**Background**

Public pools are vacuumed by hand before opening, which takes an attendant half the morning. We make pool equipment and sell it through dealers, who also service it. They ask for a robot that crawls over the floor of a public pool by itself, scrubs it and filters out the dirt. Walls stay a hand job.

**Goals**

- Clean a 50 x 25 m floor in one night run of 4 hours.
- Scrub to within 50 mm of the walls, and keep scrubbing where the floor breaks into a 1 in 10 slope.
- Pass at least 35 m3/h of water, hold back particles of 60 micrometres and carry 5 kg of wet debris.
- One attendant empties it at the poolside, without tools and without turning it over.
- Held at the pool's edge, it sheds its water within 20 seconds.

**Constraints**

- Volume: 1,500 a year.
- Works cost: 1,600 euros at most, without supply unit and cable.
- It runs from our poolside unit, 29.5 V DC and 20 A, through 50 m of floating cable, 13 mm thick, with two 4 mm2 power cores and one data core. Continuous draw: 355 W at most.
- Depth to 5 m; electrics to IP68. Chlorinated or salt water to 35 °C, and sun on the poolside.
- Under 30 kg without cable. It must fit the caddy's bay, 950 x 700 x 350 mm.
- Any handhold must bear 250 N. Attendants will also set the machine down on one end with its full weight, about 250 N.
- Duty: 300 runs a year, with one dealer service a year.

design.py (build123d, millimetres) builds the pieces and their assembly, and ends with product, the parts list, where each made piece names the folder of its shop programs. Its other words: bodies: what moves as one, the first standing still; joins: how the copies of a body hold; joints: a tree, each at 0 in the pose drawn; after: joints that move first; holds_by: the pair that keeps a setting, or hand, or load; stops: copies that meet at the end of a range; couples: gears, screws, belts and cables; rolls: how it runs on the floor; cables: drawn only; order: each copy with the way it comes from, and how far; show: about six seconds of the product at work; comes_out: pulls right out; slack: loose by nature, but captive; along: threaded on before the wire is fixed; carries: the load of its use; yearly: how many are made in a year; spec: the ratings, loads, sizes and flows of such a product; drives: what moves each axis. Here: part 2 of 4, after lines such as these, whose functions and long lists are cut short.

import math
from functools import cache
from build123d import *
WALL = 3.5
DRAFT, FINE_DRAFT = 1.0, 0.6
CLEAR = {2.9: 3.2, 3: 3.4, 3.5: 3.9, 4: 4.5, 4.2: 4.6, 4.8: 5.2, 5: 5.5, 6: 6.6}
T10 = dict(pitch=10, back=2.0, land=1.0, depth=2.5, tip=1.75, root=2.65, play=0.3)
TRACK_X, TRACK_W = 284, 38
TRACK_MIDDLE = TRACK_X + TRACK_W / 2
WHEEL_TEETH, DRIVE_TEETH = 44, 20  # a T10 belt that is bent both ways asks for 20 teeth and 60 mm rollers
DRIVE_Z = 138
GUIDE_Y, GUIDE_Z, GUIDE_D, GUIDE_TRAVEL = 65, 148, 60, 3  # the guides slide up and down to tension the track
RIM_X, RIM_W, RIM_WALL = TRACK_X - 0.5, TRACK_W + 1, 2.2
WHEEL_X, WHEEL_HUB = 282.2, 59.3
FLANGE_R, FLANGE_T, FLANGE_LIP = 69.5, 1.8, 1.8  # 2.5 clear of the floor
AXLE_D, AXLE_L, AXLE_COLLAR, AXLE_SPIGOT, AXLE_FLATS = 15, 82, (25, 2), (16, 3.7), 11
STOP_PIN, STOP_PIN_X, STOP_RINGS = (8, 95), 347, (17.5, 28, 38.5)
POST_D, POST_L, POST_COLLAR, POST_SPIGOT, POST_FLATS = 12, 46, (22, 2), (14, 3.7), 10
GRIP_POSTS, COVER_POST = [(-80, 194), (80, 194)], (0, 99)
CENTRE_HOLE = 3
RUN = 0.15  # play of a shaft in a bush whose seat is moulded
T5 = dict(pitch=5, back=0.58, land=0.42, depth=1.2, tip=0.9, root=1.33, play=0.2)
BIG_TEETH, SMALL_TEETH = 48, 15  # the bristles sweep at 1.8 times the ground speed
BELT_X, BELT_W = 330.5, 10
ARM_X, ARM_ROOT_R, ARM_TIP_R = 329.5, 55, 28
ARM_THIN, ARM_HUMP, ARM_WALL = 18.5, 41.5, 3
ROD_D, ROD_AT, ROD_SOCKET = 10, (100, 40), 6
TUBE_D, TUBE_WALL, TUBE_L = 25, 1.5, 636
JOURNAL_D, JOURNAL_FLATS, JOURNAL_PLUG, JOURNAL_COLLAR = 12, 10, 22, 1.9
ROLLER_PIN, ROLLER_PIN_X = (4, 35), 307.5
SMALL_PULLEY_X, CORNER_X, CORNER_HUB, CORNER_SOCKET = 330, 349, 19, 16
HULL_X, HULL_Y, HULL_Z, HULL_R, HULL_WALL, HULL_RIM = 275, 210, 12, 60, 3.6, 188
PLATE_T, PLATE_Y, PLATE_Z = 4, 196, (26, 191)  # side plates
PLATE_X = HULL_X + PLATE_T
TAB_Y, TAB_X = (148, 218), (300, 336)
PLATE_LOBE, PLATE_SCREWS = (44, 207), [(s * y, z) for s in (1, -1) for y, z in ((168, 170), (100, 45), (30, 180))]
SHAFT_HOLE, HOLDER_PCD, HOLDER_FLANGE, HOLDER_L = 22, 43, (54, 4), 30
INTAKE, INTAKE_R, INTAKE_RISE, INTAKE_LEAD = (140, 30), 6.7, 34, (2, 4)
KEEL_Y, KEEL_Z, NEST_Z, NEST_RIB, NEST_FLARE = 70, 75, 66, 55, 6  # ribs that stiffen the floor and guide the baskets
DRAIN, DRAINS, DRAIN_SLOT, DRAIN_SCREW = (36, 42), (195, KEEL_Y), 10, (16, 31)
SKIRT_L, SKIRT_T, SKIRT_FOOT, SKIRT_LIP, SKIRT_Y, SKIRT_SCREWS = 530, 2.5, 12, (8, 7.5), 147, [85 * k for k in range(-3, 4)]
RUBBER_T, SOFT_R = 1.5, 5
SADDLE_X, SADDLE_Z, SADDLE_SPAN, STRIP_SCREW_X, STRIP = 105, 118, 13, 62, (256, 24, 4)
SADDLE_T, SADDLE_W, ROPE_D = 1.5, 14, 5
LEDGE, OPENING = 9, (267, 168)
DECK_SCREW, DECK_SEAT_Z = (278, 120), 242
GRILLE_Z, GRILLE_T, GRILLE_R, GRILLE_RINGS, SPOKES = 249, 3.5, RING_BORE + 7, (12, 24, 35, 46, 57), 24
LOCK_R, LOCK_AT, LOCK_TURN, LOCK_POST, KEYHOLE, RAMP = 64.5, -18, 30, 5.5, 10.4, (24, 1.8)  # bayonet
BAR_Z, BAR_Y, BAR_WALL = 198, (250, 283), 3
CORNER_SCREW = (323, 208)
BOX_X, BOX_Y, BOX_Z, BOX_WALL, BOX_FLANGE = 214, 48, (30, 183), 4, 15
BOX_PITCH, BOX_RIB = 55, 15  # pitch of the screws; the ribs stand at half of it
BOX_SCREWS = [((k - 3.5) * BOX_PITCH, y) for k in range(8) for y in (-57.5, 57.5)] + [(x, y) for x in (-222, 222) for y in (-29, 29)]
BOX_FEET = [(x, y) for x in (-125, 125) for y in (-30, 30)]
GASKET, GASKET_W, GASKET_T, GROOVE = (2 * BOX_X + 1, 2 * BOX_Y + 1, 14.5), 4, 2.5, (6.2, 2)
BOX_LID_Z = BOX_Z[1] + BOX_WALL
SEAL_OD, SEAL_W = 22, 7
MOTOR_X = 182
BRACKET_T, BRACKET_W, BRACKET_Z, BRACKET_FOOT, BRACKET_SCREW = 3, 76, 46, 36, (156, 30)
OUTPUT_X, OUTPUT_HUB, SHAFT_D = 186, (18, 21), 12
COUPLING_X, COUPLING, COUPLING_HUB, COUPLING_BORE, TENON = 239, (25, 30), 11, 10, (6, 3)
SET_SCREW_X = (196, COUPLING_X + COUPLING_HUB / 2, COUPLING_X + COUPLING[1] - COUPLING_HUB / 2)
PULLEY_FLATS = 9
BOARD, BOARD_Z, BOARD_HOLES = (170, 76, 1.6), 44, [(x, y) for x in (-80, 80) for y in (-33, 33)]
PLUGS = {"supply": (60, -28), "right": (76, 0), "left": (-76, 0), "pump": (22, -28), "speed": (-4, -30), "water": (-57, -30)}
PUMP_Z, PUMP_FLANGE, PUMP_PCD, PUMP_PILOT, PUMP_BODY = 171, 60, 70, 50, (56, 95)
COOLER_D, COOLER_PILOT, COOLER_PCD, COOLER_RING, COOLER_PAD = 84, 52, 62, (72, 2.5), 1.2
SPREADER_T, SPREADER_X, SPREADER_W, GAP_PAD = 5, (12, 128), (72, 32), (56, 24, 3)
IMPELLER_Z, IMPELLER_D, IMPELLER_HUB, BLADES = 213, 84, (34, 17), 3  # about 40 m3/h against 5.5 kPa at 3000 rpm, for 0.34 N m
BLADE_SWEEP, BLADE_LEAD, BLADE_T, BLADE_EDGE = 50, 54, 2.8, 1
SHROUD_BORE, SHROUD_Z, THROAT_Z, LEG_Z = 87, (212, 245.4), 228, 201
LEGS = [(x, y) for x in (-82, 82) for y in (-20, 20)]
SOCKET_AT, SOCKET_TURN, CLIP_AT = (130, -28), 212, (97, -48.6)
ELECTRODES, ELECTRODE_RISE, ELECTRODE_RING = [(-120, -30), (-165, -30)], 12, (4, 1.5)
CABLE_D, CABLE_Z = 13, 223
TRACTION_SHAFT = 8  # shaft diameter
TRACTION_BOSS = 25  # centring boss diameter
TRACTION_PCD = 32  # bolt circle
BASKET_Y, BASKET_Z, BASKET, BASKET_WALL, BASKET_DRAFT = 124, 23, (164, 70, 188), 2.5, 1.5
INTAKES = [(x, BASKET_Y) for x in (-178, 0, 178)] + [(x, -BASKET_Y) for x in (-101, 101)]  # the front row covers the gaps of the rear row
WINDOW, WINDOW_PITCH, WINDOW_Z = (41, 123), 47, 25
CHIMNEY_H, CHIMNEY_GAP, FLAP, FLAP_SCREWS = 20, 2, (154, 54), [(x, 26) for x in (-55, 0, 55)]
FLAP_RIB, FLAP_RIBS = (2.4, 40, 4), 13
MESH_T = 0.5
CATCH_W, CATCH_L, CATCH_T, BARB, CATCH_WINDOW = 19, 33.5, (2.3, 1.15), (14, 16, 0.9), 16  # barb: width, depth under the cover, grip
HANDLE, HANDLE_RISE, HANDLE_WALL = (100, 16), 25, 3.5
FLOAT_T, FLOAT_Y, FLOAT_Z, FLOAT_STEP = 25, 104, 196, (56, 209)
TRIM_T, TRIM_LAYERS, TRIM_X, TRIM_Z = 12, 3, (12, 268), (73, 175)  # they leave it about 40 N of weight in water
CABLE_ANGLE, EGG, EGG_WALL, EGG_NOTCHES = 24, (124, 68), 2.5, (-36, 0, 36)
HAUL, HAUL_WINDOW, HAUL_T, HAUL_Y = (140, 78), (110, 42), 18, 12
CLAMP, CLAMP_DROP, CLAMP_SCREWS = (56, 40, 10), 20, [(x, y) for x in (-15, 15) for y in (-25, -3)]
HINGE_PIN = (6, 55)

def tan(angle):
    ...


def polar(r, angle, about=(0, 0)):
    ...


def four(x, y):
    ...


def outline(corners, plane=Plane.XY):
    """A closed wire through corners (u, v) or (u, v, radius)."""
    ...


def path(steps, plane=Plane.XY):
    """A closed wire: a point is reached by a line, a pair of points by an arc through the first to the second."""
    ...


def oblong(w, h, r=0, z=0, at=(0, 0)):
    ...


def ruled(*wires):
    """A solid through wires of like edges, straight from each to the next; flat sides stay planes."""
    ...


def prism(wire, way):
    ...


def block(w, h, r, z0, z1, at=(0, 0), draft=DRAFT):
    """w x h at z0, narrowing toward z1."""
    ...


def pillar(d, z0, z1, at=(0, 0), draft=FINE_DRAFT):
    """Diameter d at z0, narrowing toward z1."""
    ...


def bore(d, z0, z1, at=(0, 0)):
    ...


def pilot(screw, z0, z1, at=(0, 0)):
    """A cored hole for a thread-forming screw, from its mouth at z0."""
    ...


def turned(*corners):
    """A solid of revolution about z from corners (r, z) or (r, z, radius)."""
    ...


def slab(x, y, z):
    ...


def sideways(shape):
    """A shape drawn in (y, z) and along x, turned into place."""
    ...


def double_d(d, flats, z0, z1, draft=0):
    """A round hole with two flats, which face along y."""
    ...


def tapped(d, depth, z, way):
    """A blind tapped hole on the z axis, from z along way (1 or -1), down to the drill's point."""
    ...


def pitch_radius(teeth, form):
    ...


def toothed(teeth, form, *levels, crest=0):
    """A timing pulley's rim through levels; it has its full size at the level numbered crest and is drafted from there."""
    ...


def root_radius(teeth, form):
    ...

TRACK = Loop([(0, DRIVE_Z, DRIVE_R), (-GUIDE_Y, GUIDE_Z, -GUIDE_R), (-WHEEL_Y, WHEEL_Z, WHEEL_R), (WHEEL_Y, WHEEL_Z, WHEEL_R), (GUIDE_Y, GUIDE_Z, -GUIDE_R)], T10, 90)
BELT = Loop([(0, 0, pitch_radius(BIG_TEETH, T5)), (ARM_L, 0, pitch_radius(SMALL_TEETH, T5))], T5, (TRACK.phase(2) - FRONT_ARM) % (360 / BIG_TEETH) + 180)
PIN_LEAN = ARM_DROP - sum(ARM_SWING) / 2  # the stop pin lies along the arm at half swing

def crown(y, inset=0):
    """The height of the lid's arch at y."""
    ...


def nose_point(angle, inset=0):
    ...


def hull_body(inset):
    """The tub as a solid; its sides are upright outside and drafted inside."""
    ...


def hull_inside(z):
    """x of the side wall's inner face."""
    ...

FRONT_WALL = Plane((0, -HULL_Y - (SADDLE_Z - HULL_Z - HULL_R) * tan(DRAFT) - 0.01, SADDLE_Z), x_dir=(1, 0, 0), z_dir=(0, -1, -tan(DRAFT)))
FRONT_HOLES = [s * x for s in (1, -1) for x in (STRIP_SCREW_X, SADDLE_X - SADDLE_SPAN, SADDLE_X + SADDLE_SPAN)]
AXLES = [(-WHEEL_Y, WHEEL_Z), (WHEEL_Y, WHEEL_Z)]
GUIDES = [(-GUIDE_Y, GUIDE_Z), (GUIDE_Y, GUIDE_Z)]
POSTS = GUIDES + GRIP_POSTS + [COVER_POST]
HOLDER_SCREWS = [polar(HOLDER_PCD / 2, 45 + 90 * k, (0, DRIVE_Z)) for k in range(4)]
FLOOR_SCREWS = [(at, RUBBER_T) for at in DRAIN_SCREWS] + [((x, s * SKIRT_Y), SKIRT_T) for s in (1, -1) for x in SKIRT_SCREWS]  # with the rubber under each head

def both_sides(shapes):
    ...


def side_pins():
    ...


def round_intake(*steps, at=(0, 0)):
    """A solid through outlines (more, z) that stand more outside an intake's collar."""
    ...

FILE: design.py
def nests():
    """Ribs round the baskets: each stands on them, and their flare leads it onto its collar."""
    low, ribs, rooms = HULL_Z + 1, [], []
    for x, y in INTAKES:
        ribs += [block(3, HULL_Y - KEEL_Y, 0, low, NEST_Z, (x + u, math.copysign(HULL_Y + KEEL_Y, y) / 2), 0.52) for u in (-NEST_RIB, NEST_RIB)]
        steps = ((0.4, BASKET_Z), (0.9, BASKET_Z + 12), (NEST_FLARE, NEST_Z + 1))
        rooms += [ruled(*[oblong(BASKET[0] + 2 * more, BASKET[1] + 2 * more, 0, z, (x, y)) for more, z in steps]), round_intake((6.5, BASKET_Z - 2.2), (6.7, BASKET_Z + 1), at=(x, y))]
    ribs += [block(2 * HULL_X, 3, 0, low, top, (0, s * y), 0.52) for y, top in ((BASKET_Y, NEST_Z), (KEEL_Y, KEEL_Z)) for s in (1, -1)]
    return (Part() + ribs - rooms) & hull_body(HULL_WALL / 2)


@cache
def hull_moulding():
    floor, (x, y) = HULL_Z + HULL_WALL, DECK_SCREW
    nose = [nose_point(a, WALL + 0.3) for a in (11.5, 35, 60)]
    rim = [(220, 0), (220, HULL_RIM), (nose[0][0] + 0.2, HULL_RIM), nose[0], nose[1:], (nose[2][0] - 1, crown(184, LEDGE + WALL))]
    top = rim + [[(0, crown(0, LEDGE + WALL + 0.2)), (-rim[-1][0], rim[-1][1])], (-nose[2][0], nose[2][1]), [(-u, v) for u, v in nose[1::-1]]] + [(-u, v) for u, v in rim[2::-1]]
    with BuildPart() as hull:
        add(hull_body(0))
        add(hull_body(HULL_WALL), mode=Mode.SUBTRACT)
        add(prism(path(top, Plane.YZ.offset(-300)), (600, 0, 0)), mode=Mode.INTERSECT)
        inside = [(hull_inside(z), z) for z in (HULL_RIM, 282)]
        add(prism(outline(inside + [(-u, z) for u, z in inside[::-1]], Plane.XZ.offset(250)), (0, 500, 0)), mode=Mode.SUBTRACT)  # the end walls stop at the rim
        deck_bosses = both_sides([sideways(block(5.8, 14, 0, HULL_X - 1, x + 3, (v, DECK_SEAT_Z - 6), FINE_DRAFT)) for v in (-y, y)])
        ribs = [block(2.6, 2 * KEEL_Y, 0, floor - 1, BOX_Z[0] - 1, (s * BOX_FEET[0][0] + u, 0)) for s in (1, -1) for u in (-13, 13)]  # tie the box's feet to the keels
        ribs += [block(2 * HULL_X - 6, 2.6, 0, floor - 1, BASKET_Z - 1), nests()]
        lead, rise = INTAKE_LEAD
        collars = [round_intake((0, floor - 1), (-0.25, INTAKE_RISE - rise), (-0.25 - lead, INTAKE_RISE), at=at) for at in INTAKES]
        add(deck_bosses + ribs + collars + [pillar(7, floor - 1, BASKET_Z + 1 - t, at) for at, t in FLOOR_SCREWS])
        seats = [block(24, 15, 0, DECK_SEAT_Z + 20, DECK_SEAT_Z, at, 3) for at in four(x, y)]
        ports = [round_intake((-2.7, HULL_Z - 1), (-3.1, INTAKE_RISE + 1), at=at) for at in INTAKES]
        ports += [block(DRAIN_SLOT, DRAIN[1], 3, HULL_Z - 1, floor, (u + k * (DRAIN[0] - DRAIN_SLOT) / 2, v)) for u, v in four(*DRAINS) for k in (-1, 0, 1)]  # the bars back the flaps
        holes = [pilot(2.9, DECK_SEAT_Z + 1, DECK_SEAT_Z - 12, at) for at in four(x, y)] + [pilot(3.5, HULL_Z - 1, BASKET_Z - 0.5 - t, at) for at, t in FLOOR_SCREWS]
        holes += [pillar(CLEAR[4.8], HULL_Z - 1, floor + 1, at, -DRAFT) for at in BOX_FEET]
        add(seats + ports + holes + side_pins(), mode=Mode.SUBTRACT)
    return hull.part


def make_hull():
    with BuildPart() as hull:
        add(hull_moulding())
        add([FRONT_WALL.location * bore(CLEAR[4], 1, -HULL_WALL - 1, (x, 0)) for x in FRONT_HOLES], mode=Mode.SUBTRACT)
    return hull.part


# ---------------------------------------------------------------- float and haul grip on the cable
def egg(inset):
    a, b, neck = EGG[0] / 2 - inset, EGG[1] / 2 - inset, 9.5 - inset / 2
    with BuildPart() as body:
        with BuildSketch():
            with BuildLine():
                side = Spline((-a, neck), (-0.8 * a, 0.65 * b), (-0.4 * a, 0.94 * b), (0, b), (0.4 * a, 0.94 * b), (0.8 * a, 0.65 * b), (a, neck))
                Polyline(side @ 1, (a, 0), (-a, 0), side @ 0)
            make_face()
        revolve(axis=Axis.X)
    return body.part


def make_float_half():
    with BuildPart() as half:
        add(egg(0))
        add(egg(EGG_WALL), mode=Mode.SUBTRACT)
        split(bisect_by=Plane.XY)
        for s in (1, -1):  # a pin and a socket locate the halves
            add(pillar(4.2 if s > 0 else 6, 0, 40, (0, s * 27), -FINE_DRAFT) & egg(EGG_WALL / 2))
        add(pillar(2.9, 0, -4, (0, 27)))
        for x in EGG_NOTCHES:  # short notches across the seam
            floor = (egg(0.9) & slab((x - 0.1, x + 0.1), (0, EGG[1]), (0, 1))).bounding_box().max.Y
            add([block(1.6, 10, 0, 12, -1, (x, s * (floor + 4.6)), 1.5) for s in (1, -1)], mode=Mode.SUBTRACT)
        add([pillar(3.2, 0, 9, (0, -27)), sideways(bore(CABLE_D - 1.3, -EGG[0], EGG[0]))], mode=Mode.SUBTRACT)  # the necks seal on the cable's sheath
    return half.part


def haul_frame(inset):
    at, half = (0, HAUL_Y + HAUL[1] / 2), HAUL_T / 2
    window = (0, at[1] - 3)
    with BuildPart() as frame:
        steps = [(0, -half - inset / 3), (0.3, half - 4 - inset / 2), (4, half - inset)]
        add(ruled(*[oblong(HAUL[0] - 2 * (inset + less), HAUL[1] - 2 * (inset + less), 11 - inset - less, z, at) for less, z in steps]))
        steps = [(0, -half - 2), (0.3, half - 4 - inset / 2), (4.2, half + 0.2 - inset)]
        add(ruled(*[oblong(HAUL_WINDOW[0] + 2 * (inset + more), HAUL_WINDOW[1] + 2 * (inset + more), 5 + inset + more, z, window) for more, z in steps]), mode=Mode.SUBTRACT)
    return frame.part


HAUL_EYES = [(s * (HAUL[0] / 2 - 9), HAUL_Y + 8) for s in (1, -1)]


@cache
def haul_moulding():
    with BuildPart() as grip:
        add(haul_frame(0))
        add(haul_frame(2.5), mode=Mode.SUBTRACT)
        add([block(4, 21, 0, -HAUL_T / 2, 6, (s * 21, HAUL_Y - 8.5), FINE_DRAFT) for s in (1, -1)])
    return grip.part


def make_haul_grip():
    with BuildPart() as grip:
        add(haul_moulding())
        add([sideways(bore(HINGE_PIN[0], -30, 30)), *[bore(ROPE_D + 0.5, 0, HAUL_T, at) for at in HAUL_EYES]], mode=Mode.SUBTRACT)
    return grip.part


def clamp_body():
    """A clamp half as a solid on z = 0, hollow from its back, with the cable's groove along y."""
    w, l, h = CLAMP
    with BuildPart() as body:
        add(block(w, l, 6, 0, h, (0, -14)))
        add(Rot(X=90) * bore(CABLE_D - 1.3, -l, l), mode=Mode.SUBTRACT)
        for s in (1, -1):
            add(block(16, l - 6, 3, h + 1, 3, (s * 16, -14)), mode=Mode.SUBTRACT)
    return body.part


@cache
def clamp_top_moulding():
    with BuildPart() as top:
        add(clamp_body())
        add([block(3.4, 16, 0, 0, CLAMP_DROP + 7, (s * 26.7, -2), FINE_DRAFT) for s in (1, -1)])
        add([bore(CLEAR[3.5], -1, 4, at) for at in CLAMP_SCREWS], mode=Mode.SUBTRACT)
    return top.part


def make_clamp_top():
    with BuildPart() as top:
        add(clamp_top_moulding())
        add(sideways(bore(HINGE_PIN[0], -30, 30, (0, CLAMP_DROP))), mode=Mode.SUBTRACT)
    return top.part


def make_clamp_base():
    with BuildPart() as base:
        add(clamp_body())
        add([pillar(7, 2, CLAMP[2] + 1, at) for at in CLAMP_SCREWS])
        add([pilot(3.5, 0, CLAMP[2] + 1, at) for at in CLAMP_SCREWS], mode=Mode.SUBTRACT)
    return base.part


# ---------------------------------------------------------------- running gear
PLATE_BEND = BAR_Z - PLATE_T / 2 - PLATE_T  # where the tabs' bends begin


def tab_outline(s, x):
    """A tab in plan, from the bend's end at x."""
    return [(x, s * TAB_Y[0]), (TAB_X[1] - 12, s * TAB_Y[0], 6), (TAB_X[1], s * (TAB_Y[0] + 24), 10), (TAB_X[1], s * (PLATE_Y - 4)), (TAB_X[1] - 5, s * TAB_Y[1], 6),
            (TAB_X[0] + 2, s * TAB_Y[1], 6), (TAB_X[0], s * (PLATE_Y - 4), 2), (x, s * (PLATE_Y - 4))]


def plate_outline(top):
    """The side plate's edge in (y, z), from the rear tab round the bottom to the front tab."""
    rear = [(PLATE_Y - 4, top), (PLATE_Y - 4, PLATE_Z[0], 42)]
    return rear + [(-c[0], *c[1:]) for c in rear[::-1]]


def plate_notch(top):
    """The top edge between the tabs, with a lobe for each of the grip's posts."""
    y, half, edge = GRIP_POSTS[1][0], PLATE_LOBE[0] / 2, PLATE_Z[1]
    rear = [(y - half, edge, 2), (y - half, PLATE_LOBE[1], 10), (y + half, PLATE_LOBE[1], 10), (y + half, edge, 2), (TAB_Y[0] - 4, edge), (TAB_Y[0] - 4, edge - 5, 1.5), (TAB_Y[0], edge - 5, 1.5), (TAB_Y[0], top)]
    return [(-c[0], *c[1:]) for c in rear[::-1]] + rear


def plate_holes(z0, z1):
    """Keyed holes for axles and posts, slots for the guides, and the drive shaft's way."""
    holes = [Pos(*at) * Rot(Z=-math.copysign(PIN_LEAN, at[0])) * double_d(AXLE_SPIGOT[0] + 0.2, AXLE_FLATS + 0.2, z0, z1) for at in AXLES]
    holes += [Pos(*at) * Rot(Z=90) * double_d(POST_SPIGOT[0] + 0.2, POST_FLATS + 0.2, z0, z1) for at in POSTS[2:]]
    holes += [block(POST_FLATS + 0.2, POST_SPIGOT[0] + 2 * GUIDE_TRAVEL + 0.2, 3, z0, z1, at, 0) for at in GUIDES]
    return holes + [bore(SHAFT_HOLE, z0, z1, (0, DRIVE_Z))]


PLATE_THREADS = [(4, at) for at in HOLDER_SCREWS] + [(5, at) for at in PLATE_SCREWS]


def make_side_plate():
    t, x = PLATE_T, PLATE_X + PLATE_T
    bend = [(HULL_X, PLATE_BEND), (PLATE_X, PLATE_BEND), [polar(t, 135, (x, PLATE_BEND)), (x, PLATE_BEND + t)], (x, PLATE_BEND + 2 * t), [polar(2 * t, 135, (x, PLATE_BEND)), (HULL_X, PLATE_BEND)]]
    with BuildPart() as plate:
        add(prism(outline(plate_outline(PLATE_BEND) + plate_notch(PLATE_BEND), Plane.YZ.offset(HULL_X)), (t, 0, 0)))
        for s in (1, -1):  # tabs that carry the bars
            add(prism(path(bend, Plane.XZ.offset(-s * TAB_Y[0])), (0, s * (PLATE_Y - 4 - TAB_Y[0]), 0)))
            add(prism(outline(tab_outline(s, x), Plane.XY.offset(PLATE_BEND + t)), (0, 0, t)))
            add(bore(CLEAR[5], BAR_Z - 5, BAR_Z + 5, (CORNER_SCREW[0], s * CORNER_SCREW[1])), mode=Mode.SUBTRACT)
        holes = plate_holes(HULL_X, PLATE_X) + [bore(d, HULL_X, PLATE_X, at) for d, at in PLATE_THREADS]
        add([sideways(hole) for hole in holes], mode=Mode.SUBTRACT)
    return plate.part


def flats(across, z0, z1, sides=(1, -1)):
    return [slab((-15, 15), sorted((s * across / 2, s * 15)), (z0, z1)) for s in sides]


def cross_hole(d, z):
    return sideways(bore(d, -20, 20, (0, z)))


def stud_profile(spigot, collar, d, length):
    """An axle or post from its spigot in the side plate, over the collar that stands on it, to its free end."""
    r = spigot[0] / 2
    return [(r - 0.4, -spigot[1]), (r, 0.4 - spigot[1]), (r, 0), (collar[0] / 2, 0), (collar[0] / 2, collar[1]), (d / 2, collar[1]), (d / 2, length - 0.6), (d / 2 - 0.6, length)]


AXLE_PROFILE, AXLE_THREAD = stud_profile(AXLE_SPIGOT, AXLE_COLLAR, AXLE_D - RUN, AXLE_L), 12


def on_axis(profile):
    return turned((0, profile[0][1]), *profile, (0, profile[-1][1]))


def centre_hole(z):
    return turned((0, z - CENTRE_HOLE / 2), (CENTRE_HOLE / 2, z), (0, z))


def make_stub_axle():
    with BuildPart() as axle:
        add(on_axis(AXLE_PROFILE))
        add([*flats(AXLE_FLATS, -5, 0), centre_hole(AXLE_L), tapped(6, AXLE_THREAD, -AXLE_SPIGOT[1], 1), cross_hole(STOP_PIN[0], STOP_PIN_X - PLATE_X)], mode=Mode.SUBTRACT)
    return axle.part


POST_PROFILE = stud_profile(POST_SPIGOT, POST_COLLAR, POST_D - 0.2, POST_L)
POST_THREAD = 12


def make_post():
    with BuildPart() as post:
        add(on_axis(POST_PROFILE))
        add([*flats(POST_FLATS, -5, 0), tapped(6, AXLE_THREAD, -POST_SPIGOT[1], 1), tapped(5, POST_THREAD, POST_L, -1)], mode=Mode.SUBTRACT)
    return post.part


RIM = [x - WHEEL_X for x in (RIM_X, TRACK_MIDDLE, RIM_X + RIM_W)]  # a rim is parted at its middle, which crowns it
RIM_BORE, WHEEL_WEB, WHEEL_SHOULDER = root_radius(WHEEL_TEETH, T10) - RIM_WALL - 0.2, RIM[2] - FLANGE_LIP - 0.2, BELT_X - 0.4 - WHEEL_X
SHOULDER_R = pitch_radius(BIG_TEETH, T5) + 2


def wheel_room(inset):
    """The ring-shaped hollow of a wheel, between hub, rim, web and brush pulley."""
    rim, shoulder, pulley, hub = RIM_BORE + inset, SHOULDER_R - 2.8 + inset, root_radius(BIG_TEETH, T5) - 2.4 + inset, AXLE_D / 2 + 3.4 - inset
    web, step, end = [z - 3 + inset for z in (WHEEL_WEB, WHEEL_SHOULDER, WHEEL_HUB)]
    return turned((hub, -1), (rim, -1), (rim - 0.35, web, 1), (shoulder, web), (shoulder - 0.12, step), (pulley, step), (pulley - 0.15, end, 1), (hub + 0.6, end, 1))


def make_wheel():
    seat = AXLE_D / 2 + 1
    with BuildPart() as wheel:
        add(toothed(WHEEL_TEETH, T10, *RIM, crest=1))
        add(pillar(2 * RIM_BORE, RIM[2], WHEEL_WEB), mode=Mode.SUBTRACT)
        add([pillar(AXLE_D + 8.8, 0, RIM[0] + 1, draft=-0.55), pillar(2 * SHOULDER_R, WHEEL_WEB, WHEEL_SHOULDER), toothed(BIG_TEETH, T5, WHEEL_SHOULDER, WHEEL_HUB)])
        add(wheel_room(0), mode=Mode.SUBTRACT)
        rib = block(RIM_BORE - seat, 2.5, 0, WHEEL_HUB, 8, ((RIM_BORE + seat) / 2 + 1, 0), 0.55) & wheel_room(0.8)
        with PolarLocations(0, 8):
            add(rib)
        add(turned((0, 0), (seat + 0.4, 0), (seat, 0.6), (seat, 11.2), (seat - 0.25, 11.2), (seat - 0.65, WHEEL_HUB - 11.2), (seat, WHEEL_HUB - 11.2), (seat, WHEEL_HUB - 0.6), (seat + 0.4, WHEEL_HUB), (0, WHEEL_HUB)), mode=Mode.SUBTRACT)
    return wheel.part


def make_wheel_flange():
    """A ring welded to each end of a wheel's rim; its lip centres it, and its bevel lets the track run in."""
    lip, root = RIM_BORE - 0.1, root_radius(WHEEL_TEETH, T10)
    with BuildPart() as flange:
        add(turned((lip - 2, -FLANGE_LIP), (lip - 0.3, -FLANGE_LIP), (lip, 0), (root + 1, 0), (FLANGE_R, 0.4), (FLANGE_R, FLANGE_T, 0.5), (lip - 2.1, FLANGE_T)))
    return flange.part


GUIDE_X, GUIDE_L = PLATE_X + POST_COLLAR[1] + 0.3, POST_L - POST_COLLAR[1] - 0.6


def make_guide_roller():
    r, middle = GUIDE_D / 2, GUIDE_L / 2
    half = [(6.02, middle - 4), (6.2, 0), (8.5, 0), (8.75, middle - 1.5, 1), (r - 2.8, middle - 1.5, 1), (r - 2.55, 1.5), (r - 0.2, 1.5)]
    with BuildPart() as roller:
        add(turned(*half, (r, middle), *[(c[0], GUIDE_L - c[1], *c[2:]) for c in half[::-1]]))
    return roller.part


BEARING_6001, BEARING_PRESS = (12, 28, 8), 0.1
PULLEY_HUB = PLATE_X + HOLDER_L + 0.2 - RIM_X


def make_drive_pulley():
    rim = root_radius(DRIVE_TEETH, T10) - RIM_WALL
    with BuildPart() as pulley:
        add(toothed(DRIVE_TEETH, T10, 0, RIM_W / 2, RIM_W, crest=1))
        add(turned((0, -1), (rim, -1), (rim - 0.4, RIM_W - 3, 1), (8.5, RIM_W - 3, 1), (8.3, PULLEY_HUB), (0, PULLEY_HUB)), mode=Mode.SUBTRACT)
        with PolarLocations((rim + 8) / 2, 6):
            add(block(rim - 7, 2, 0, RIM_W - 2, PULLEY_HUB + 1.5, draft=0.55))
        add(double_d(SHAFT_D + 0.35, PULLEY_FLATS + 0.35, PULLEY_HUB, RIM_W, 0.52), mode=Mode.SUBTRACT)
    return pulley.part


def holder_moulding():
    """It reaches into the pulley, so that the track pulls between its two bearings."""
    (_, od, width), (d, t) = BEARING_6001, HOLDER_FLANGE
    r, far = od / 2, HOLDER_L - width
    with BuildPart() as holder:
        add([pillar(d, 0, t), pillar(od + 6, 0, HOLDER_L, draft=0.55)])
        add(turned((0, 0), (r + 0.4, 0), (r - 0.25, 1), (r - 0.35, width), (r - 0.9, width), (r - 1.05, far), (r - 0.35, far), (r - 0.25, HOLDER_L - 1), (r + 0.4, HOLDER_L), (0, HOLDER_L)), mode=Mode.SUBTRACT)
        with PolarLocations(HOLDER_PCD / 2, 4, 45):
            add(bore(CLEAR[4], 0, t), mode=Mode.SUBTRACT)
    return holder.part


def make_bearing_holder():
    _, od, width = BEARING_6001
    with BuildPart() as holder:
        add(holder_moulding())
        add([bore(od - BEARING_PRESS, z, z + width) for z in (0, HOLDER_L - width)], mode=Mode.SUBTRACT)  # seats of two 6001 bearings, bored
    return holder.part


SHAFT_IN, END_FLAT = COUPLING_HUB - 0.5, COUPLING_BORE / 2 - 0.8  # a shaft's end in the coupling, and its flat for the set screw
END_R, DRIVE_X = (COUPLING_BORE - 0.03) / 2, COUPLING_X + COUPLING[1] - SHAFT_IN
DRIVE_SHAFT_L, DRIVE_SHOULDER, DRIVE_FLATS = RIM_X + RIM_W - 0.3 - DRIVE_X, PLATE_X - DRIVE_X, RIM_X + PULLEY_HUB - DRIVE_X
DRIVE_PROFILE = [(END_R - 0.5, 0), (END_R, 0.5), (END_R, SHAFT_IN + 2), (8, SHAFT_IN + 2), (8, DRIVE_SHOULDER), (SHAFT_D / 2, DRIVE_SHOULDER), (SHAFT_D / 2, DRIVE_SHAFT_L - 0.5), (SHAFT_D / 2 - 0.5, DRIVE_SHAFT_L)]


def socket(d, depth):
    """A reamed blind hole from z = 0, with its lead-in and the drill's point."""
    return turned((0, 0), (d / 2 + 0.3, 0), (d / 2, 0.3), (d / 2, depth), (d / 2 - 0.1, depth), (d / 2 - 0.1, depth + 1), (0, depth + 1 + (d / 2 - 0.1) / tan(59)))


def make_drive_shaft():
    with BuildPart() as shaft:
        add(on_axis(DRIVE_PROFILE))
        add([tapped(5, POST_THREAD, DRIVE_SHAFT_L, -1), *flats(PULLEY_FLATS, DRIVE_FLATS, DRIVE_SHAFT_L), slab((END_FLAT, 10), (-10, 10), (0, SHAFT_IN - 1))], mode=Mode.SUBTRACT)
    return shaft.part


OUTPUT_L, OUTPUT_SOCKET, SEAL_R = COUPLING_X + SHAFT_IN - OUTPUT_X, 18.5, (SHAFT_D - 0.08) / 2
SEAL_LAND = (OUTPUT_HUB[1] + 1.5, OUTPUT_L - SHAFT_IN - 4.2)  # ground and hard-chromed; the flat passes under the lips, and a 15 degree cone leads them on
OUTPUT_PROFILE = [(OUTPUT_HUB[0] / 2 - 0.5, 0), (OUTPUT_HUB[0] / 2, 0.5), (OUTPUT_HUB[0] / 2, OUTPUT_HUB[1]), (SEAL_R, SEAL_LAND[0]), (SEAL_R, SEAL_LAND[1]),
                  (END_R, SEAL_LAND[1] + (SEAL_R - END_R) / tan(15)), (END_R, OUTPUT_L - 0.5), (END_R - 0.5, OUTPUT_L)]


def make_output_shaft():
    with BuildPart() as shaft:
        add(on_axis(OUTPUT_PROFILE))
        add([socket(TRACTION_SHAFT, OUTPUT_SOCKET), centre_hole(OUTPUT_L), slab((END_FLAT, 10), (-10, 10), (OUTPUT_L - SHAFT_IN + 1, OUTPUT_L)), sideways(bore(5, 0, 12, (0, SET_SCREW_X[0] - OUTPUT_X)))], mode=Mode.SUBTRACT)
    return shaft.part


def tenon(along_y, z0, z1, play=0):
    half, r = TENON[0] / 2 + play, COUPLING[0] / 2
    return Rot(Z=90 * along_y) * slab((-r, r), (-half, half), (z0, z1))


def make_coupling_hub():
    """Bought: a hub of an Oldham coupling. Its tenon lies at 45 degrees to the set screw, so that two hubs face to face cross theirs."""
    with BuildPart() as hub:
        add([bore(COUPLING[0], 0, COUPLING_HUB), bore(COUPLING[0], 0, COUPLING[1]) & (Rot(Z=45) * tenon(0, COUPLING_HUB, COUPLING_HUB + TENON[1]))])
        add([bore(COUPLING_BORE, 0, COUPLING[1]), sideways(bore(5, 0, COUPLING[0], (0, COUPLING_HUB / 2)))], mode=Mode.SUBTRACT)
    return hub.part


def make_coupling_disc():
    """Bought: the coupling's disc slides on both tenons and takes up the offset between motor box and side plate."""
    low, top, depth = COUPLING_HUB + 0.1, COUPLING[1] - COUPLING_HUB - 0.1, TENON[1] + 0.1
    with BuildPart() as disc:
        add(bore(COUPLING[0], low, top))
        add([Rot(Z=45) * tenon(0, low, low + depth, 0.02), Rot(Z=45) * tenon(1, top - depth, top, 0.02)], mode=Mode.SUBTRACT)
    return disc.part


def make_track():
    """Bought: an endless T10 belt with a yellow backing, drawn round its wheels."""
    with BuildPart() as track:
        extrude(TRACK.face(), TRACK_W, dir=(0, 0, 1))
    return track.part


def make_brush_belt():
    with BuildPart() as belt:
        extrude(BELT.face(), BELT_W, dir=(0, 0, 1))
    return belt.part


BRUSH_PULLEY_L, BRUSH_FLANGE = ARM_X + ARM_THIN - ARM_WALL - 0.5 - SMALL_PULLEY_X, BELT_X + BELT_W + 0.5 - SMALL_PULLEY_X


def make_brush_pulley():
    """Its flange guides the belt's outer edge, the wheel's shoulder the inner one."""
    with BuildPart() as pulley:
        add([toothed(SMALL_TEETH, T5, 0, BRUSH_FLANGE, crest=1), pillar(29, BRUSH_FLANGE, BRUSH_FLANGE + 1.5), pillar(18, BRUSH_FLANGE, BRUSH_PULLEY_L)])
        add([block(5, 1.6, 0.7, -1, BRUSH_FLANGE - 1, (0, s * 7.5), FINE_DRAFT) for s in (1, -1)], mode=Mode.SUBTRACT)
        add(double_d(JOURNAL_D + 0.2, JOURNAL_FLATS + 0.2, 0, BRUSH_PULLEY_L, 0.52), mode=Mode.SUBTRACT)
    return pulley.part


JOURNAL_END, JOURNAL_ROUND = CORNER_X + CORNER_SOCKET - TUBE_L / 2, SMALL_PULLEY_X - 0.6 - TUBE_L / 2
PLUG_R, SEAT = TUBE_D / 2 - TUBE_WALL - 0.1, (JOURNAL_D - RUN) / 2
JOURNAL_PROFILE = [(PLUG_R - 0.8, -JOURNAL_PLUG), (PLUG_R, 0.8 - JOURNAL_PLUG), (PLUG_R, 0), (TUBE_D / 2 - 0.25, 0), (TUBE_D / 2 - 0.25, JOURNAL_COLLAR), (SEAT, JOURNAL_COLLAR), (SEAT, JOURNAL_END - 0.5), (SEAT - 0.5, JOURNAL_END)]


def make_journal():
    with BuildPart() as journal:
        add(on_axis(JOURNAL_PROFILE))
        add([*flats(JOURNAL_FLATS - RUN, JOURNAL_ROUND, JOURNAL_END), tapped(5, POST_THREAD, JOURNAL_END, -1), cross_hole(ROLLER_PIN[0], ROLLER_PIN_X - TUBE_L / 2)], mode=Mode.SUBTRACT)
    return journal.part


def make_roller_tube():
    with BuildPart() as tube:
        Cylinder(TUBE_D / 2, TUBE_L)
        Cylinder(TUBE_D / 2 - TUBE_WALL, TUBE_L, mode=Mode.SUBTRACT)
        add([cross_hole(ROLLER_PIN[0], s * ROLLER_PIN_X) for s in (1, -1)], mode=Mode.SUBTRACT)
    return tube.part


ROD_HALF = ARM_X - WALL


def make_cross_rod():
    with BuildPart() as rod:
        Cylinder(ROD_D / 2, 2 * ROD_HALF)
        add([tapped(5, POST_THREAD, s * ROD_HALF, -s) for s in (1, -1)], mode=Mode.SUBTRACT)
    return rod.part


# ---------------------------------------------------------------- motor box and pump
def box_body(inset):
    return block(2 * (BOX_X - inset), 2 * (BOX_Y - inset), 14 - inset, BOX_Z[1], BOX_Z[0] + inset)


def box_rim(z0, z1):
    return block(2 * (BOX_X + BOX_FLANGE), 2 * (BOX_Y + BOX_FLANGE), 20, z0, z1)


def gasket_ring(width, z0, z1):
    w, h, r = GASKET
    return block(w + width, h + width, r + width / 2, z0, z1, draft=0) - block(w - width, h - width, r - width / 2, z0, z1, draft=0)


def seal_seat(shaft, z, end, r=SEAL_OD / 2, draft=0):
    """Room for two lip seals from z to end, behind a wall that the shaft passes."""
    return turned((0, z - 9), (shaft / 2 + 1, z - 9), (shaft / 2 + 1, z), (r - (end - z) * tan(draft), z), (r, end - 1), (SEAL_OD / 2 + 0.35, end), (0, end))


SEAL_X = BOX_X + 3.5  # a flanged bush here keeps the shaft in the middle of its seals
SEAL_END = SEAL_X + 2 * SEAL_W + 2
BRACKET_SCREWS = four(*BRACKET_SCREW)


def drive_seal_room():
    """As moulded, with stock for boring."""
    relief = turned((9.3, SEAL_X + 1), (9.4, BOX_X - 0.5), (SEAL_OD / 2 - 0.5, BOX_X - 0.5), (SEAL_OD / 2 - 0.4, SEAL_X + 1))
    return Pos(Z=DRIVE_Z) * sideways(seal_seat(SHAFT_D, SEAL_X, SEAL_END, SEAL_OD / 2 - 0.2, 0.52) + relief)


@cache
def box_moulding():
    top, floor = BOX_Z[1], BOX_Z[0] + BOX_WALL
    with BuildPart() as box:
        add([box_body(0), box_rim(top, top - BOX_WALL)])
        ribs = [block(3.9, 2 * (BOX_Y + BOX_RIB - 1), 0, top - 2, BOX_Z[0] + 2, (k * BOX_PITCH / 2, 0), 0.52) for k in range(-7, 8)]  # bear the water's pressure at 5 m
        seals = both_sides([sideways(pillar(SEAL_OD + 7, BOX_X - 3, SEAL_END, (0, DRIVE_Z)))])
        add(ribs + seals + [pillar(8.4, top - 2, top - 15, at) for at in BOX_SCREWS] + [pillar(9.6, BOX_Z[0] + 1, HULL_Z + HULL_WALL, at) for at in BOX_FEET])
        add([box_body(BOX_WALL), gasket_ring(GROOVE[0], top - GROOVE[1], top + 1)], mode=Mode.SUBTRACT)
        add([pillar(8.4, floor - 1, BRACKET_Z, at) for at in BRACKET_SCREWS] + [pillar(6, floor - 1, BOARD_Z, at) for at in BOARD_HOLES])
        add([block(BOARD[0] - 30, 2.6, 0, floor - 1, BOARD_Z, (0, s * (BOARD[1] / 2 - 2))) for s in (1, -1)])  # rails under the board's plugs
        holes = [pilot(4.2, top + 1, top - 13.2, at) for at in BOX_SCREWS] + [pilot(4.8, HULL_Z, BOX_Z[0] + 1, at) for at in BOX_FEET]
        holes += [pilot(4.2, BRACKET_Z + 1, floor - 1, at) for at in BRACKET_SCREWS] + [pilot(2.9, BOARD_Z + 1, floor, at) for at in BOARD_HOLES]
        add(holes + both_sides([drive_seal_room()]), mode=Mode.SUBTRACT)
    return box.part


def make_motor_box():
    with BuildPart() as box:
        add(box_moulding())
        add(both_sides([sideways(bore(SEAL_OD, SEAL_X + 0.5, SEAL_END, (0, DRIVE_Z)))]), mode=Mode.SUBTRACT)  # seal seats to DIN 3760, bored H8
    return box.part


def make_gasket():
    with BuildPart() as gasket:
        add(gasket_ring(GASKET_W, 0, GASKET_T))
    return gasket.part


PUMP_SCREWS = [polar(PUMP_PCD / 2, 45 + 90 * k) for k in range(4)]
PUMP_SEAL_Z = BOX_Z[1] + 3
COOLER_SCREWS, COOLER_SEAT = [polar(COOLER_PCD / 2, 90 * k) for k in range(4)], BOX_LID_Z + COOLER_PAD
ELECTRODE_Z, RING_SQUEEZE = BOX_LID_Z + ELECTRODE_RISE, 0.76
CLIP_REACH, CLIP_T = 14.5, 1.4
CLIP_Z = CABLE_Z - CABLE_D / 2 - CLIP_T
CLIP_SCREW = polar(CLIP_REACH, SOCKET_TURN - 90, CLIP_AT)


def make_box_lid():
    low, top = BOX_Z[1], BOX_LID_Z
    with BuildPart() as lid:
        add([box_rim(low, top), pillar(COOLER_D, top - 1, COOLER_SEAT, draft=30)])
        ribs = [block(2 * BOX_X - 10, 2.6, 0, top - 1, top + 5, (0, y)) for y in (-47, 47)]
        ribs += [block(2.6, 82, 0, top - 1, top + 7, (s * x, 0)) for x in (55, 105, 150, 195) for s in (1, -1)]  # they end short of the long ribs, so that the lid drains
        above = [pillar(10.4, top - 1, CLIP_Z, CLIP_SCREW)] + [pillar(8.4, top - 1, LEG_Z, at) for at in LEGS] + [pillar(11.4, top - 1, ELECTRODE_Z, at) for at in ELECTRODES]
        lugs = [block(30, 2.6, 0, low + 1, low - 4, (k * 1.5 * BOX_PITCH, s * (BOX_Y - BOX_WALL - 1.6))) for k in (-2, -1, 1, 2) for s in (1, -1)]  # locate the lid and prop the walls
        add(ribs + above + lugs)
        holes = [bore(CLEAR[4.2], low - 1, top + 1, at) for at in BOX_SCREWS] + [pilot(4.2, LEG_Z + 1, top - 1, at) for at in LEGS]
        holes += [pilot(4.8, CLIP_Z, CLIP_Z - 14, CLIP_SCREW), pillar(5, low, CLIP_Z - 17, CLIP_SCREW), pillar(20.4, top + 1, low - 1, SOCKET_AT)]
        holes += [hole for at in ELECTRODES for hole in (pillar(4.5, low, ELECTRODE_Z, at, 0.52), bore(7.7, ELECTRODE_Z - RING_SQUEEZE * ELECTRODE_RING[1], ELECTRODE_Z, at))]
        d, cord = COOLER_RING
        groove = bore(d + 2 * cord, low, low + RING_SQUEEZE * cord) - bore(d + 2 * cord - 6.6, low, top)
        add(holes + [groove, pillar(COOLER_PILOT, COOLER_SEAT, low)] + [bore(CLEAR[4], low, COOLER_SEAT, at) for at in COOLER_SCREWS], mode=Mode.SUBTRACT)
    return lid.part


PUMP_SEAL_END, COOLER_THREAD, COOLER_RECESS = PUMP_SEAL_Z + 2 * SEAL_W + 1, 7.2, 3
COOLER_PROFILE = [(COOLER_D / 2 - 0.5, PUMP_Z), (COOLER_D / 2, PUMP_Z + 0.5), (COOLER_D / 2, BOX_Z[1]), (COOLER_PILOT / 2 - 0.2, BOX_Z[1]), (COOLER_PILOT / 2 - 0.2, COOLER_SEAT - 0.5),
                  (COOLER_PILOT / 2 - 0.7, COOLER_SEAT), (SEAL_OD / 2 + 4, COOLER_SEAT), (SEAL_OD / 2 + 4, PUMP_SEAL_END - 0.5), (SEAL_OD / 2 + 3.5, PUMP_SEAL_END)]
COOLER_BORES = ([(SEAL_OD / 2 + 0.35, PUMP_SEAL_END), (SEAL_OD / 2, PUMP_SEAL_END - 1), (SEAL_OD / 2, PUMP_SEAL_Z)],  # seal seat to DIN 3760, H8
                [(PUMP_PILOT / 2 + 0.45, PUMP_Z), (PUMP_PILOT / 2 + 0.05, PUMP_Z + 0.4), (PUMP_PILOT / 2 + 0.05, PUMP_Z + COOLER_RECESS)])


def make_cooling_flange():
    """Carries the pump motor and its seals on one axis, and passes the motors' heat through the lid into the pump's inflow."""
    with BuildPart() as flange:
        add(on_axis(COOLER_PROFILE))
        add([bore(10, PUMP_Z, PUMP_SEAL_END), *[on_axis(profile) for profile in COOLER_BORES]], mode=Mode.SUBTRACT)
        add([Pos(*at) * tapped(4, COOLER_THREAD, PUMP_Z, 1) for at in PUMP_SCREWS] + [Pos(*at) * tapped(4, COOLER_THREAD, BOX_Z[1], -1) for at in COOLER_SCREWS], mode=Mode.SUBTRACT)
    return flange.part


MOTOR_SCREWS = [polar(TRACTION_PCD / 2, 45 + 90 * k, (0, DRIVE_Z)) for k in range(4)]
BRACKET_TOP = DRIVE_Z + 23

def make_motor_bracket():
    t, x = BRACKET_T, MOTOR_X + BRACKET_T
    corners = [(x - BRACKET_FOOT - t, BRACKET_Z), (x, BRACKET_Z, 2 * t), (x, BRACKET_TOP), (MOTOR_X, BRACKET_TOP), (MOTOR_X, BRACKET_Z + t, t), (x - BRACKET_FOOT - t, BRACKET_Z + t)]
    with BuildPart() as bracket:
        add(prism(outline(corners, Plane.XZ.offset(BRACKET_W / 2)), (0, BRACKET_W, 0)))
        holes = [bore(CLEAR[4], MOTOR_X, x, at) for at in MOTOR_SCREWS] + [bore(TRACTION_BOSS, MOTOR_X, x, (0, DRIVE_Z))]
        add([sideways(hole) for hole in holes] + [bore(CLEAR[4.2], BRACKET_Z, BRACKET_Z + t, (BRACKET_SCREW[0], s * BRACKET_SCREW[1])) for s in (1, -1)], mode=Mode.SUBTRACT)
    return bracket.part


SPREADER_Z = PUMP_Z - 5 - SPREADER_T


def make_heat_spreader():
    """Clamped under the pump motor's flange, it presses a gap pad on a gear motor and leads that motor's heat to the cooling flange."""
    (root, tip), (wide, narrow) = SPREADER_X, SPREADER_W
    half = [(root, wide / 2, 2), (PUMP_FLANGE * 2 / 3, wide / 2, 10), (tip, narrow / 2, 4)]
    with BuildPart() as spreader:
        add(prism(outline(half + [(x, -y, r) for x, y, r in half[::-1]]), (0, 0, SPREADER_T)))
        add([bore(PUMP_BODY[0] + 1, 0, SPREADER_T)] + [bore(CLEAR[4], 0, SPREADER_T, at) for at in PUMP_SCREWS if at[0] > 0], mode=Mode.SUBTRACT)
    return spreader.part


def make_gap_pad():
    """Bought; drawn at its free thickness, which the motor's can presses in by a third."""
    return sheet(GAP_PAD[:2], 1, GAP_PAD[2])


def blade_height(angle):
    return IMPELLER_HUB[1] / 2 - angle * BLADE_LEAD / 360


def helicoid(r0, r1, low, high, edge=1):
    """A solid from low to high above a blade's middle; it thins to the fraction edge at both ends."""
    def section(f):
        angle, thin = f * BLADE_SWEEP / 2, 1 - (1 - edge) * f * f
        z0, z1 = [blade_height(angle) + thin * z for z in (low, high)]
        return outline([(r0, z0), (r1, z0), (r1, z1), (r0, z1)], Plane.XZ.rotated((0, 0, angle)))
    return Solid.make_loft([section(k / 3) for k in range(-3, 4)])


def make_impeller():
    d, h = IMPELLER_HUB
    with BuildPart() as impeller:
        with PolarLocations(0, BLADES):
            add(helicoid(d / 2 - 2, IMPELLER_D / 2, -BLADE_T / 2, BLADE_T / 2, BLADE_EDGE / BLADE_T))
        add(turned((0, 0), (d / 2 - 0.15, 0), (d / 2, h / 2), (d / 2 - 0.15, h, 1.5), (0, h)))
        add(turned((6, -1), (d / 2 - 3, -1), (d / 2 - 3.2, h - 3, 1), (6.2, h - 3, 1)), mode=Mode.SUBTRACT)
        add(pump_tip(6.35, 5.35, 0, h, 0.52), mode=Mode.SUBTRACT)
    return impeller.part


def pump_tip(d, over_flat, z0, z1, draft=0):
    """A round end with one flat."""
    return pillar(d, z0, z1, draft=draft) & block(2 * d, 2 * d, 0, z0, z1, (over_flat - 1.5 * d, 0), draft)


LOCK_POSTS = [polar(LOCK_R, LOCK_AT + a) for a in (0, 180)]
LOCK_TOP = GRILLE_Z + GRILLE_T + 0.1
OUTLET_SEAL = (144, 152, 5)


def make_shroud():
    (low, top), r = SHROUD_Z, SHROUD_BORE / 2
    deck, mouth, rim = top - 3, GRILLE_RINGS[-1], GRILLE_R + 1
    with BuildPart() as shroud:
        add(turned((0, low), (r + 3, low), (r + 3.2, THROAT_Z - 1), (mouth + 1.6, deck), (rim, deck), (rim, top), (0, top)))
        posts = [pillar(8, deck + 1, GRILLE_Z, at) for at in LOCK_POSTS] + [pillar(LOCK_POST, GRILLE_Z, LOCK_TOP, at, 0) for at in LOCK_POSTS] + [pillar(8, deck + 1, top - 8.5, at) for at in LOCK_POSTS]
        webs = [Rot(Z=math.degrees(math.atan2(y, x))) * block(rim - r - 1.5, 2.6, 0, deck + 1, low + 4, ((rim + r + 1.5) / 2, 0), FINE_DRAFT) for x, y in LEGS]
        add(posts + webs + [pillar(15, top, LEG_Z, at) for at in LEGS])
        add(turned((0, low), (r + 1.6, low), (r + 0.15, low + 3), (r, THROAT_Z), (mouth, top), (0, top)), mode=Mode.SUBTRACT)  # bell, throat and flare
        holes = [pillar(9.8, top + 1, LEG_Z + 3, at) for at in LEGS] + [bore(CLEAR[4.2], LEG_Z - 1, LEG_Z + 4, at) for at in LEGS]
        add(holes + [pilot(2.9, LOCK_TOP + 1, LOCK_TOP - 13.5, at) for at in LOCK_POSTS], mode=Mode.SUBTRACT)
    return shroud.part


def make_outlet_seal():
    with BuildPart() as seal:
        with BuildSketch():
            Circle(OUTLET_SEAL[1] / 2)
            Circle(OUTLET_SEAL[0] / 2, mode=Mode.SUBTRACT)
        extrude(amount=OUTLET_SEAL[2])
    return seal.part


def make_board():
    with BuildPart() as board:
        with BuildSketch():
            RectangleRounded(*BOARD[:2], 2)
            with Locations(*BOARD_HOLES):
                Circle(CLEAR[2.9] / 2, mode=Mode.SUBTRACT)
            with Locations(*[(PLUGS["supply"][0] + x, PLUGS["supply"][1] - 3) for x in (-8, 8)]):  # pegs of the supply's header
                Circle(1.5, mode=Mode.SUBTRACT)
        extrude(amount=BOARD[2])
    return board.part


# ---------------------------------------------------------------- filters, flaps and floats
BASKET_TOP = BASKET_Z + BASKET[2]


def basket_body(inset):
    return block(BASKET[0] - 2 * inset, BASKET[1] - 2 * inset, 8 - inset, inset, BASKET[2], draft=-BASKET_DRAFT)


def basket_side(z):
    return BASKET[1] / 2 + z * tan(BASKET_DRAFT)


def basket_windows():
    """Mesh windows and the catch's window of both long sides."""
    holes = [(WINDOW, 4, (k * WINDOW_PITCH, WINDOW_Z + WINDOW[1] / 2)) for k in (-1, 0, 1)] + [((CATCH_WINDOW, CATCH_WINDOW), 0, (0, BASKET[2] - BARB[1] + 0.3 - CATCH_WINDOW / 2))]
    return both_sides([Plane.XZ.location * block(*size, r, BASKET[1] / 2 + 7, BASKET[1] / 2 - 4, at, FINE_DRAFT) for size, r, at in holes])


def make_filter_basket():
    with BuildPart() as basket:
        add(basket_body(0))
        add(basket_body(BASKET_WALL), mode=Mode.SUBTRACT)
        add([round_intake((CHIMNEY_GAP + 2.7, 1), (CHIMNEY_GAP + 2.4, CHIMNEY_H))] + [pillar(6.4, 1, CHIMNEY_H, at) for at in FLAP_SCREWS])
        chimney = round_intake((CHIMNEY_GAP, -0.5), (CHIMNEY_GAP - 0.35, CHIMNEY_H + 0.5))
        add([chimney, *basket_windows()] + [pilot(2.9, CHIMNEY_H, 4, at) for at in FLAP_SCREWS], mode=Mode.SUBTRACT)
    return basket.part


def make_intake_seal():
    """Bonded under a basket; its lip stands up in the chimney and is drawn a few tenths into the collar that it wipes."""
    with BuildPart() as seal:
        add([round_intake((5.9, -RUBBER_T), (6, 0)), round_intake((CHIMNEY_GAP - 0.1, 0), (0.3, 5))])
        add(round_intake((1.3, -RUBBER_T), (-0.75, 5)), mode=Mode.SUBTRACT)
    return seal.part


MESH = (2 * WINDOW_PITCH + WINDOW[0] + 10, WINDOW[1] + 10)


def sheet(size, r, t, at=(0, 0), holes=(), d=0):
    with BuildPart() as cut:
        with BuildSketch():
            with Locations(at):
                RectangleRounded(*size, r)
            if holes:
                with Locations(*holes):
                    Circle(d / 2, mode=Mode.SUBTRACT)
        extrude(amount=t)
    return cut.part


def make_filter_mesh():
    # Open cloth of 50 micrometres, drawn as a plain sheet
    return sheet(MESH, SOFT_R, MESH_T)


def make_intake_flap():
    """It hinges beside its screws; the ribs bridge the chimney and bear the water above when the robot is lifted out."""
    with BuildPart() as flap:
        add(sheet(FLAP, SOFT_R, RUBBER_T, (0, 4), FLAP_SCREWS, CLEAR[2.9]))
        with GridLocations(INTAKE[0] / (FLAP_RIBS - 1), 0, FLAP_RIBS, 1):
            add(block(*FLAP_RIB[:2], 0, RUBBER_T, RUBBER_T + FLAP_RIB[2], (0, -1.5), 2))
    return flap.part


DRAIN_FLAP, DRAIN_FLAP_AT, DRAIN_HOLES = (DRAIN[0] + 14, DRAIN[1] + 24), (0, -5), [(s * DRAIN_SCREW[0], -DRAIN_SCREW[1]) for s in (1, -1)]


def make_drain_flap():
    return sheet(DRAIN_FLAP, SOFT_R, RUBBER_T, DRAIN_FLAP_AT, DRAIN_HOLES, CLEAR[3.5])


def skirt_section():
    """In (y, z) from the screws on the hull's underside: a flat foot, and a lip that leans toward the intakes."""
    half, (reach, drop) = SKIRT_FOOT / 2, SKIRT_LIP
    return [(half, 0), (-half, 0), (-half - reach, 0.8 - drop), (1 - half - reach, -drop), (1 - half, -SKIRT_T), (half, -SKIRT_T)]


def make_skirt():
    """The lip narrows the gap to the floor, so that the intakes draw along it; it bends aside for leaves."""
    with BuildPart() as skirt:
        add(prism(outline(skirt_section(), Plane.YZ.offset(-SKIRT_L / 2)), (SKIRT_L, 0, 0)))
        add([bore(CLEAR[3.5], 0, -SKIRT_T, (x, 0)) for x in SKIRT_SCREWS], mode=Mode.SUBTRACT)
    return skirt.part


COVER_T = 3


def handle_body(inset):
    """The loop on a filter's cover as a solid, or the room for the fingers in it."""
    half, top, width = HANDLE[0] / 2 - inset, COVER_T + HANDLE_RISE - inset, HANDLE[1] / 2

    def section(y, more):
        return outline([(half + more, COVER_T), (half - 6 + more, top + more, 10 - inset), (6 - half - more, top + more, 10 - inset), (-half - more, COVER_T)], Plane.XZ.offset(y))
    if inset:
        return ruled(section(-width - 1, 0.15), section(width + 1, -0.05))
    return prism(section(-width, 0), (0, -2 * width, 0)) & block(2 * half + 2, 2 * width, 0, COVER_T, top + 1)


def catch_face(depth):
    """y of a catch's outer face, which follows the basket's wall."""
    return basket_side(BASKET[2] - depth) - BASKET_WALL - 0.15


def catch():
    """A tapered arm that closes the window behind which it hangs; a fingertip frees its barb with about 15 N, and a fin stops it before it is overbent."""
    (root, tip), (width, depth, grip) = CATCH_T, BARB
    top, foot, barb = catch_face(0), catch_face(CATCH_L), catch_face(depth)
    arm = [(top, 0), (foot, -CATCH_L), (foot - tip, -CATCH_L), (top - root, -1.2), (top - root - 1.2, 0)]
    tooth = [(barb - 0.5, -depth), (barb + 0.15 + grip, -depth), (barb + 0.15 + grip, -depth - 0.7), (barb - 0.7, -depth - 9)]
    fin = [(2, 13, 0), (1.5, 6, -25)]
    return [*[prism(outline(corners, Plane.YZ.offset(-w / 2)), (w, 0, 0)) for corners, w in ((arm, CATCH_W), (tooth, width))],
            ruled(*[oblong(t, w, 0, z, (0, top - root - 2.4 + z / 100 - w / 2)) for t, w, z in fin])]


def make_filter_cover():
    w, h = BASKET[0] + 2 * BASKET[2] * tan(BASKET_DRAFT), 2 * basket_side(BASKET[2])
    with BuildPart() as cover:
        add([block(w + 1, h + 6.4, 13, 0, COVER_T), handle_body(0) - handle_body(HANDLE_WALL)])
        lips = [block(2.4, h - 34, 0, 0, -6, (w / 2 - BASKET_WALL - 1.6, 0))]
        lips += [block(24, 2.4, 0, 0, -6, (x, h / 2 + 1.4)) for x in (-26, 26)]  # keep the long sides on the barbs
        add(both_sides(lips + catch()))
    return cover.part


FLOAT_FOOT = [(FLOAT_STEP[0], FLOAT_Z), FLOAT_STEP, (FLOAT_Y, FLOAT_STEP[1])]
FLOAT_EDGE = [(-y, z) for y, z in FLOAT_FOOT[::-1]] + FLOAT_FOOT + [(FLOAT_Y, crown(FLOAT_Y, 17)), [(0, crown(0, 17)), (-FLOAT_Y, crown(FLOAT_Y, 17))]]


def make_float():
    with BuildPart() as foam:
        extrude(Face(path(FLOAT_EDGE)), FLOAT_T, dir=(0, 0, 1))
    return foam.part


def trim_edge():
    """A trim float lies against an end wall, round the backing strip."""
    (x0, x1), (z0, z1), u, v = TRIM_X, [z - SADDLE_Z for z in TRIM_Z], STRIP[0] / 2 + 3, STRIP[1] / 2 + 3
    return [(*corner, SOFT_R) for corner in ((x0, z0), (x1, z0), (x1, z1), (x0, z1), (x0, v), (u, v), (u, -v), (x0, -v))]


def make_trim_float():
    with BuildPart() as foam:
        add(prism(outline(trim_edge()), (0, 0, TRIM_T)))
    return foam.part


SADDLE_HALF, SADDLE_GAP, SADDLE_RISE = SADDLE_SPAN + 5.5, 9, ROPE_D + 1.5


def make_rope_saddle():
    t, a, h = SADDLE_T, SADDLE_GAP / 2, SADDLE_RISE
    right = [(a, h, t), (a, 0, 2 * t), (SADDLE_HALF, 0), (SADDLE_HALF, t), (a + t, t, t), (a + t, h + t, 2 * t)]
    with BuildPart() as saddle:
        add(prism(outline(right + [(-c[0], *c[1:]) for c in right[::-1]], Plane.XZ.offset(SADDLE_W / 2)), (0, SADDLE_W, 0)))
        add([bore(CLEAR[4], 0, t, (s * SADDLE_SPAN, 0)) for s in (1, -1)], mode=Mode.SUBTRACT)
    return saddle.part


def make_backing_strip():
    return sheet(STRIP[:2], 3, STRIP[2], holes=[(x, 0) for x in FRONT_HOLES], d=4)


# ---------------------------------------------------------------- bought parts
def screw(kind, d, length):
    """TAPPING and ISO 7045 pan heads, ISO 7380 button heads, plain or flanged, and ISO 4762 caps."""
    across, high = {"tapping": (1.9 * d, 0.83 * d), "pan": ({3: 5.6, 4: 8, 5: 9.5}.get(d), 0.77 * d), "button": ({5: 9.5, 6: 10.5}.get(d), 0.55 * d), "flanged": (9.4, 2.2), "cap": (7, d)}[kind]
    tip = [(0, -length), (0.1 * d, -length), (d / 2, 0.8 * d - length)] if kind == "tapping" else [(0, -length), (0.39 * d, -length), (d / 2, 0.12 * d - length)]
    head = [(across / 2, high), (0, high)] if kind == "cap" else [(across / 2, 0.4 * high), (0.3 * across, high), (0, high)]
    with BuildPart() as part:
        add(turned(*tip, (d / 2, 0), (across / 2, 0), *head))
        with BuildSketch(Plane.XY.offset(high)):
            if kind in ("button", "flanged", "cap"):
                RegularPolygon((2.5 if kind == "flanged" else {4: 3, 5: 3, 6: 4}[d]) / 2, 6, major_radius=False)
            else:
                Rectangle(0.95 * d, 0.22 * d)
                Rectangle(0.22 * d, 0.95 * d)
        extrude(amount=-0.6 * high, mode=Mode.SUBTRACT)
    return part.part


def set_screw(d, length):
    with BuildPart() as part:
        add(turned((0, -length), (0.35 * d, -length), (d / 2, 0.15 * d - length), (d / 2, 0), (0, 0)))
        with BuildSketch():
            RegularPolygon(d / 4, 6, major_radius=False)
        extrude(amount=-2, mode=Mode.SUBTRACT)
    return part.part


def ring(d, od, h):
    with BuildPart() as part:
        add(turned((d / 2, 0), (od / 2, 0), (od / 2, h), (d / 2, h)))
    return part.part


def nut(d, across, h):
    with BuildPart() as part:
        with BuildSketch():
            RegularPolygon(across / 2, 6, major_radius=False)
            Circle(d / 2, mode=Mode.SUBTRACT)
        extrude(amount=h)
    return part.part


def lock_nut():
    with BuildPart() as part:
        add([nut(4, 7, 3.2), turned((2, 3.2), (3.3, 3.2), (3.3, 4.5), (2.8, 5), (2, 5))])
    return part.part


def bush(d, length):
    """A flanged plain bush: the flange on z = 0 to 1, the sleeve toward -z."""
    with BuildPart() as part:
        add(turned((d / 2, 1), (d / 2 + 4, 1), (d / 2 + 4, 0), (d / 2 + 1, 0), (d / 2 + 1, 1.5 - length), (d / 2 + 0.7, 1 - length), (d / 2, 1 - length)))
    return part.part


def spring_pin(d, length):
    with BuildPart() as part:
        add(turned((0.3 * d, -length / 2), (0.45 * d, -length / 2), (d / 2, 0.7 - length / 2), (d / 2, length / 2 - 0.7), (0.45 * d, length / 2), (0.3 * d, length / 2)))
    return part.part


def grooved_pin(d, length):
    with BuildPart() as part:
        Cylinder(d / 2, length)
        chamfer(part.edges().filter_by(GeomType.CIRCLE), 0.6)
    return part.part


def lip_seal(d):
    """A rotary shaft seal, its air side on z = 0; the lip is drawn into the shaft that it presses on."""
    r, h, w = d / 2, (SEAL_OD - d) / 2, SEAL_W
    case = [(0.93, 0), (1, 0.1), (1, 0.9), (0.93, 1), (0.76, 1), (0.72, 0.28)]
    lip = [(0.3, 0.28), (0.25, 0.42), (0.36, 0.6), (0.36, 0.88), (0.23, 0.95), (-0.04, 0.72), (0.2, 0.28), (0, 0.1), (0, 0.04), (0.22, 0)]
    with BuildPart() as part:
        add(turned(*[(r + a * h, b * w) for a, b in case], *[(r + a * w, b * w) for a, b in lip]))
    return part.part
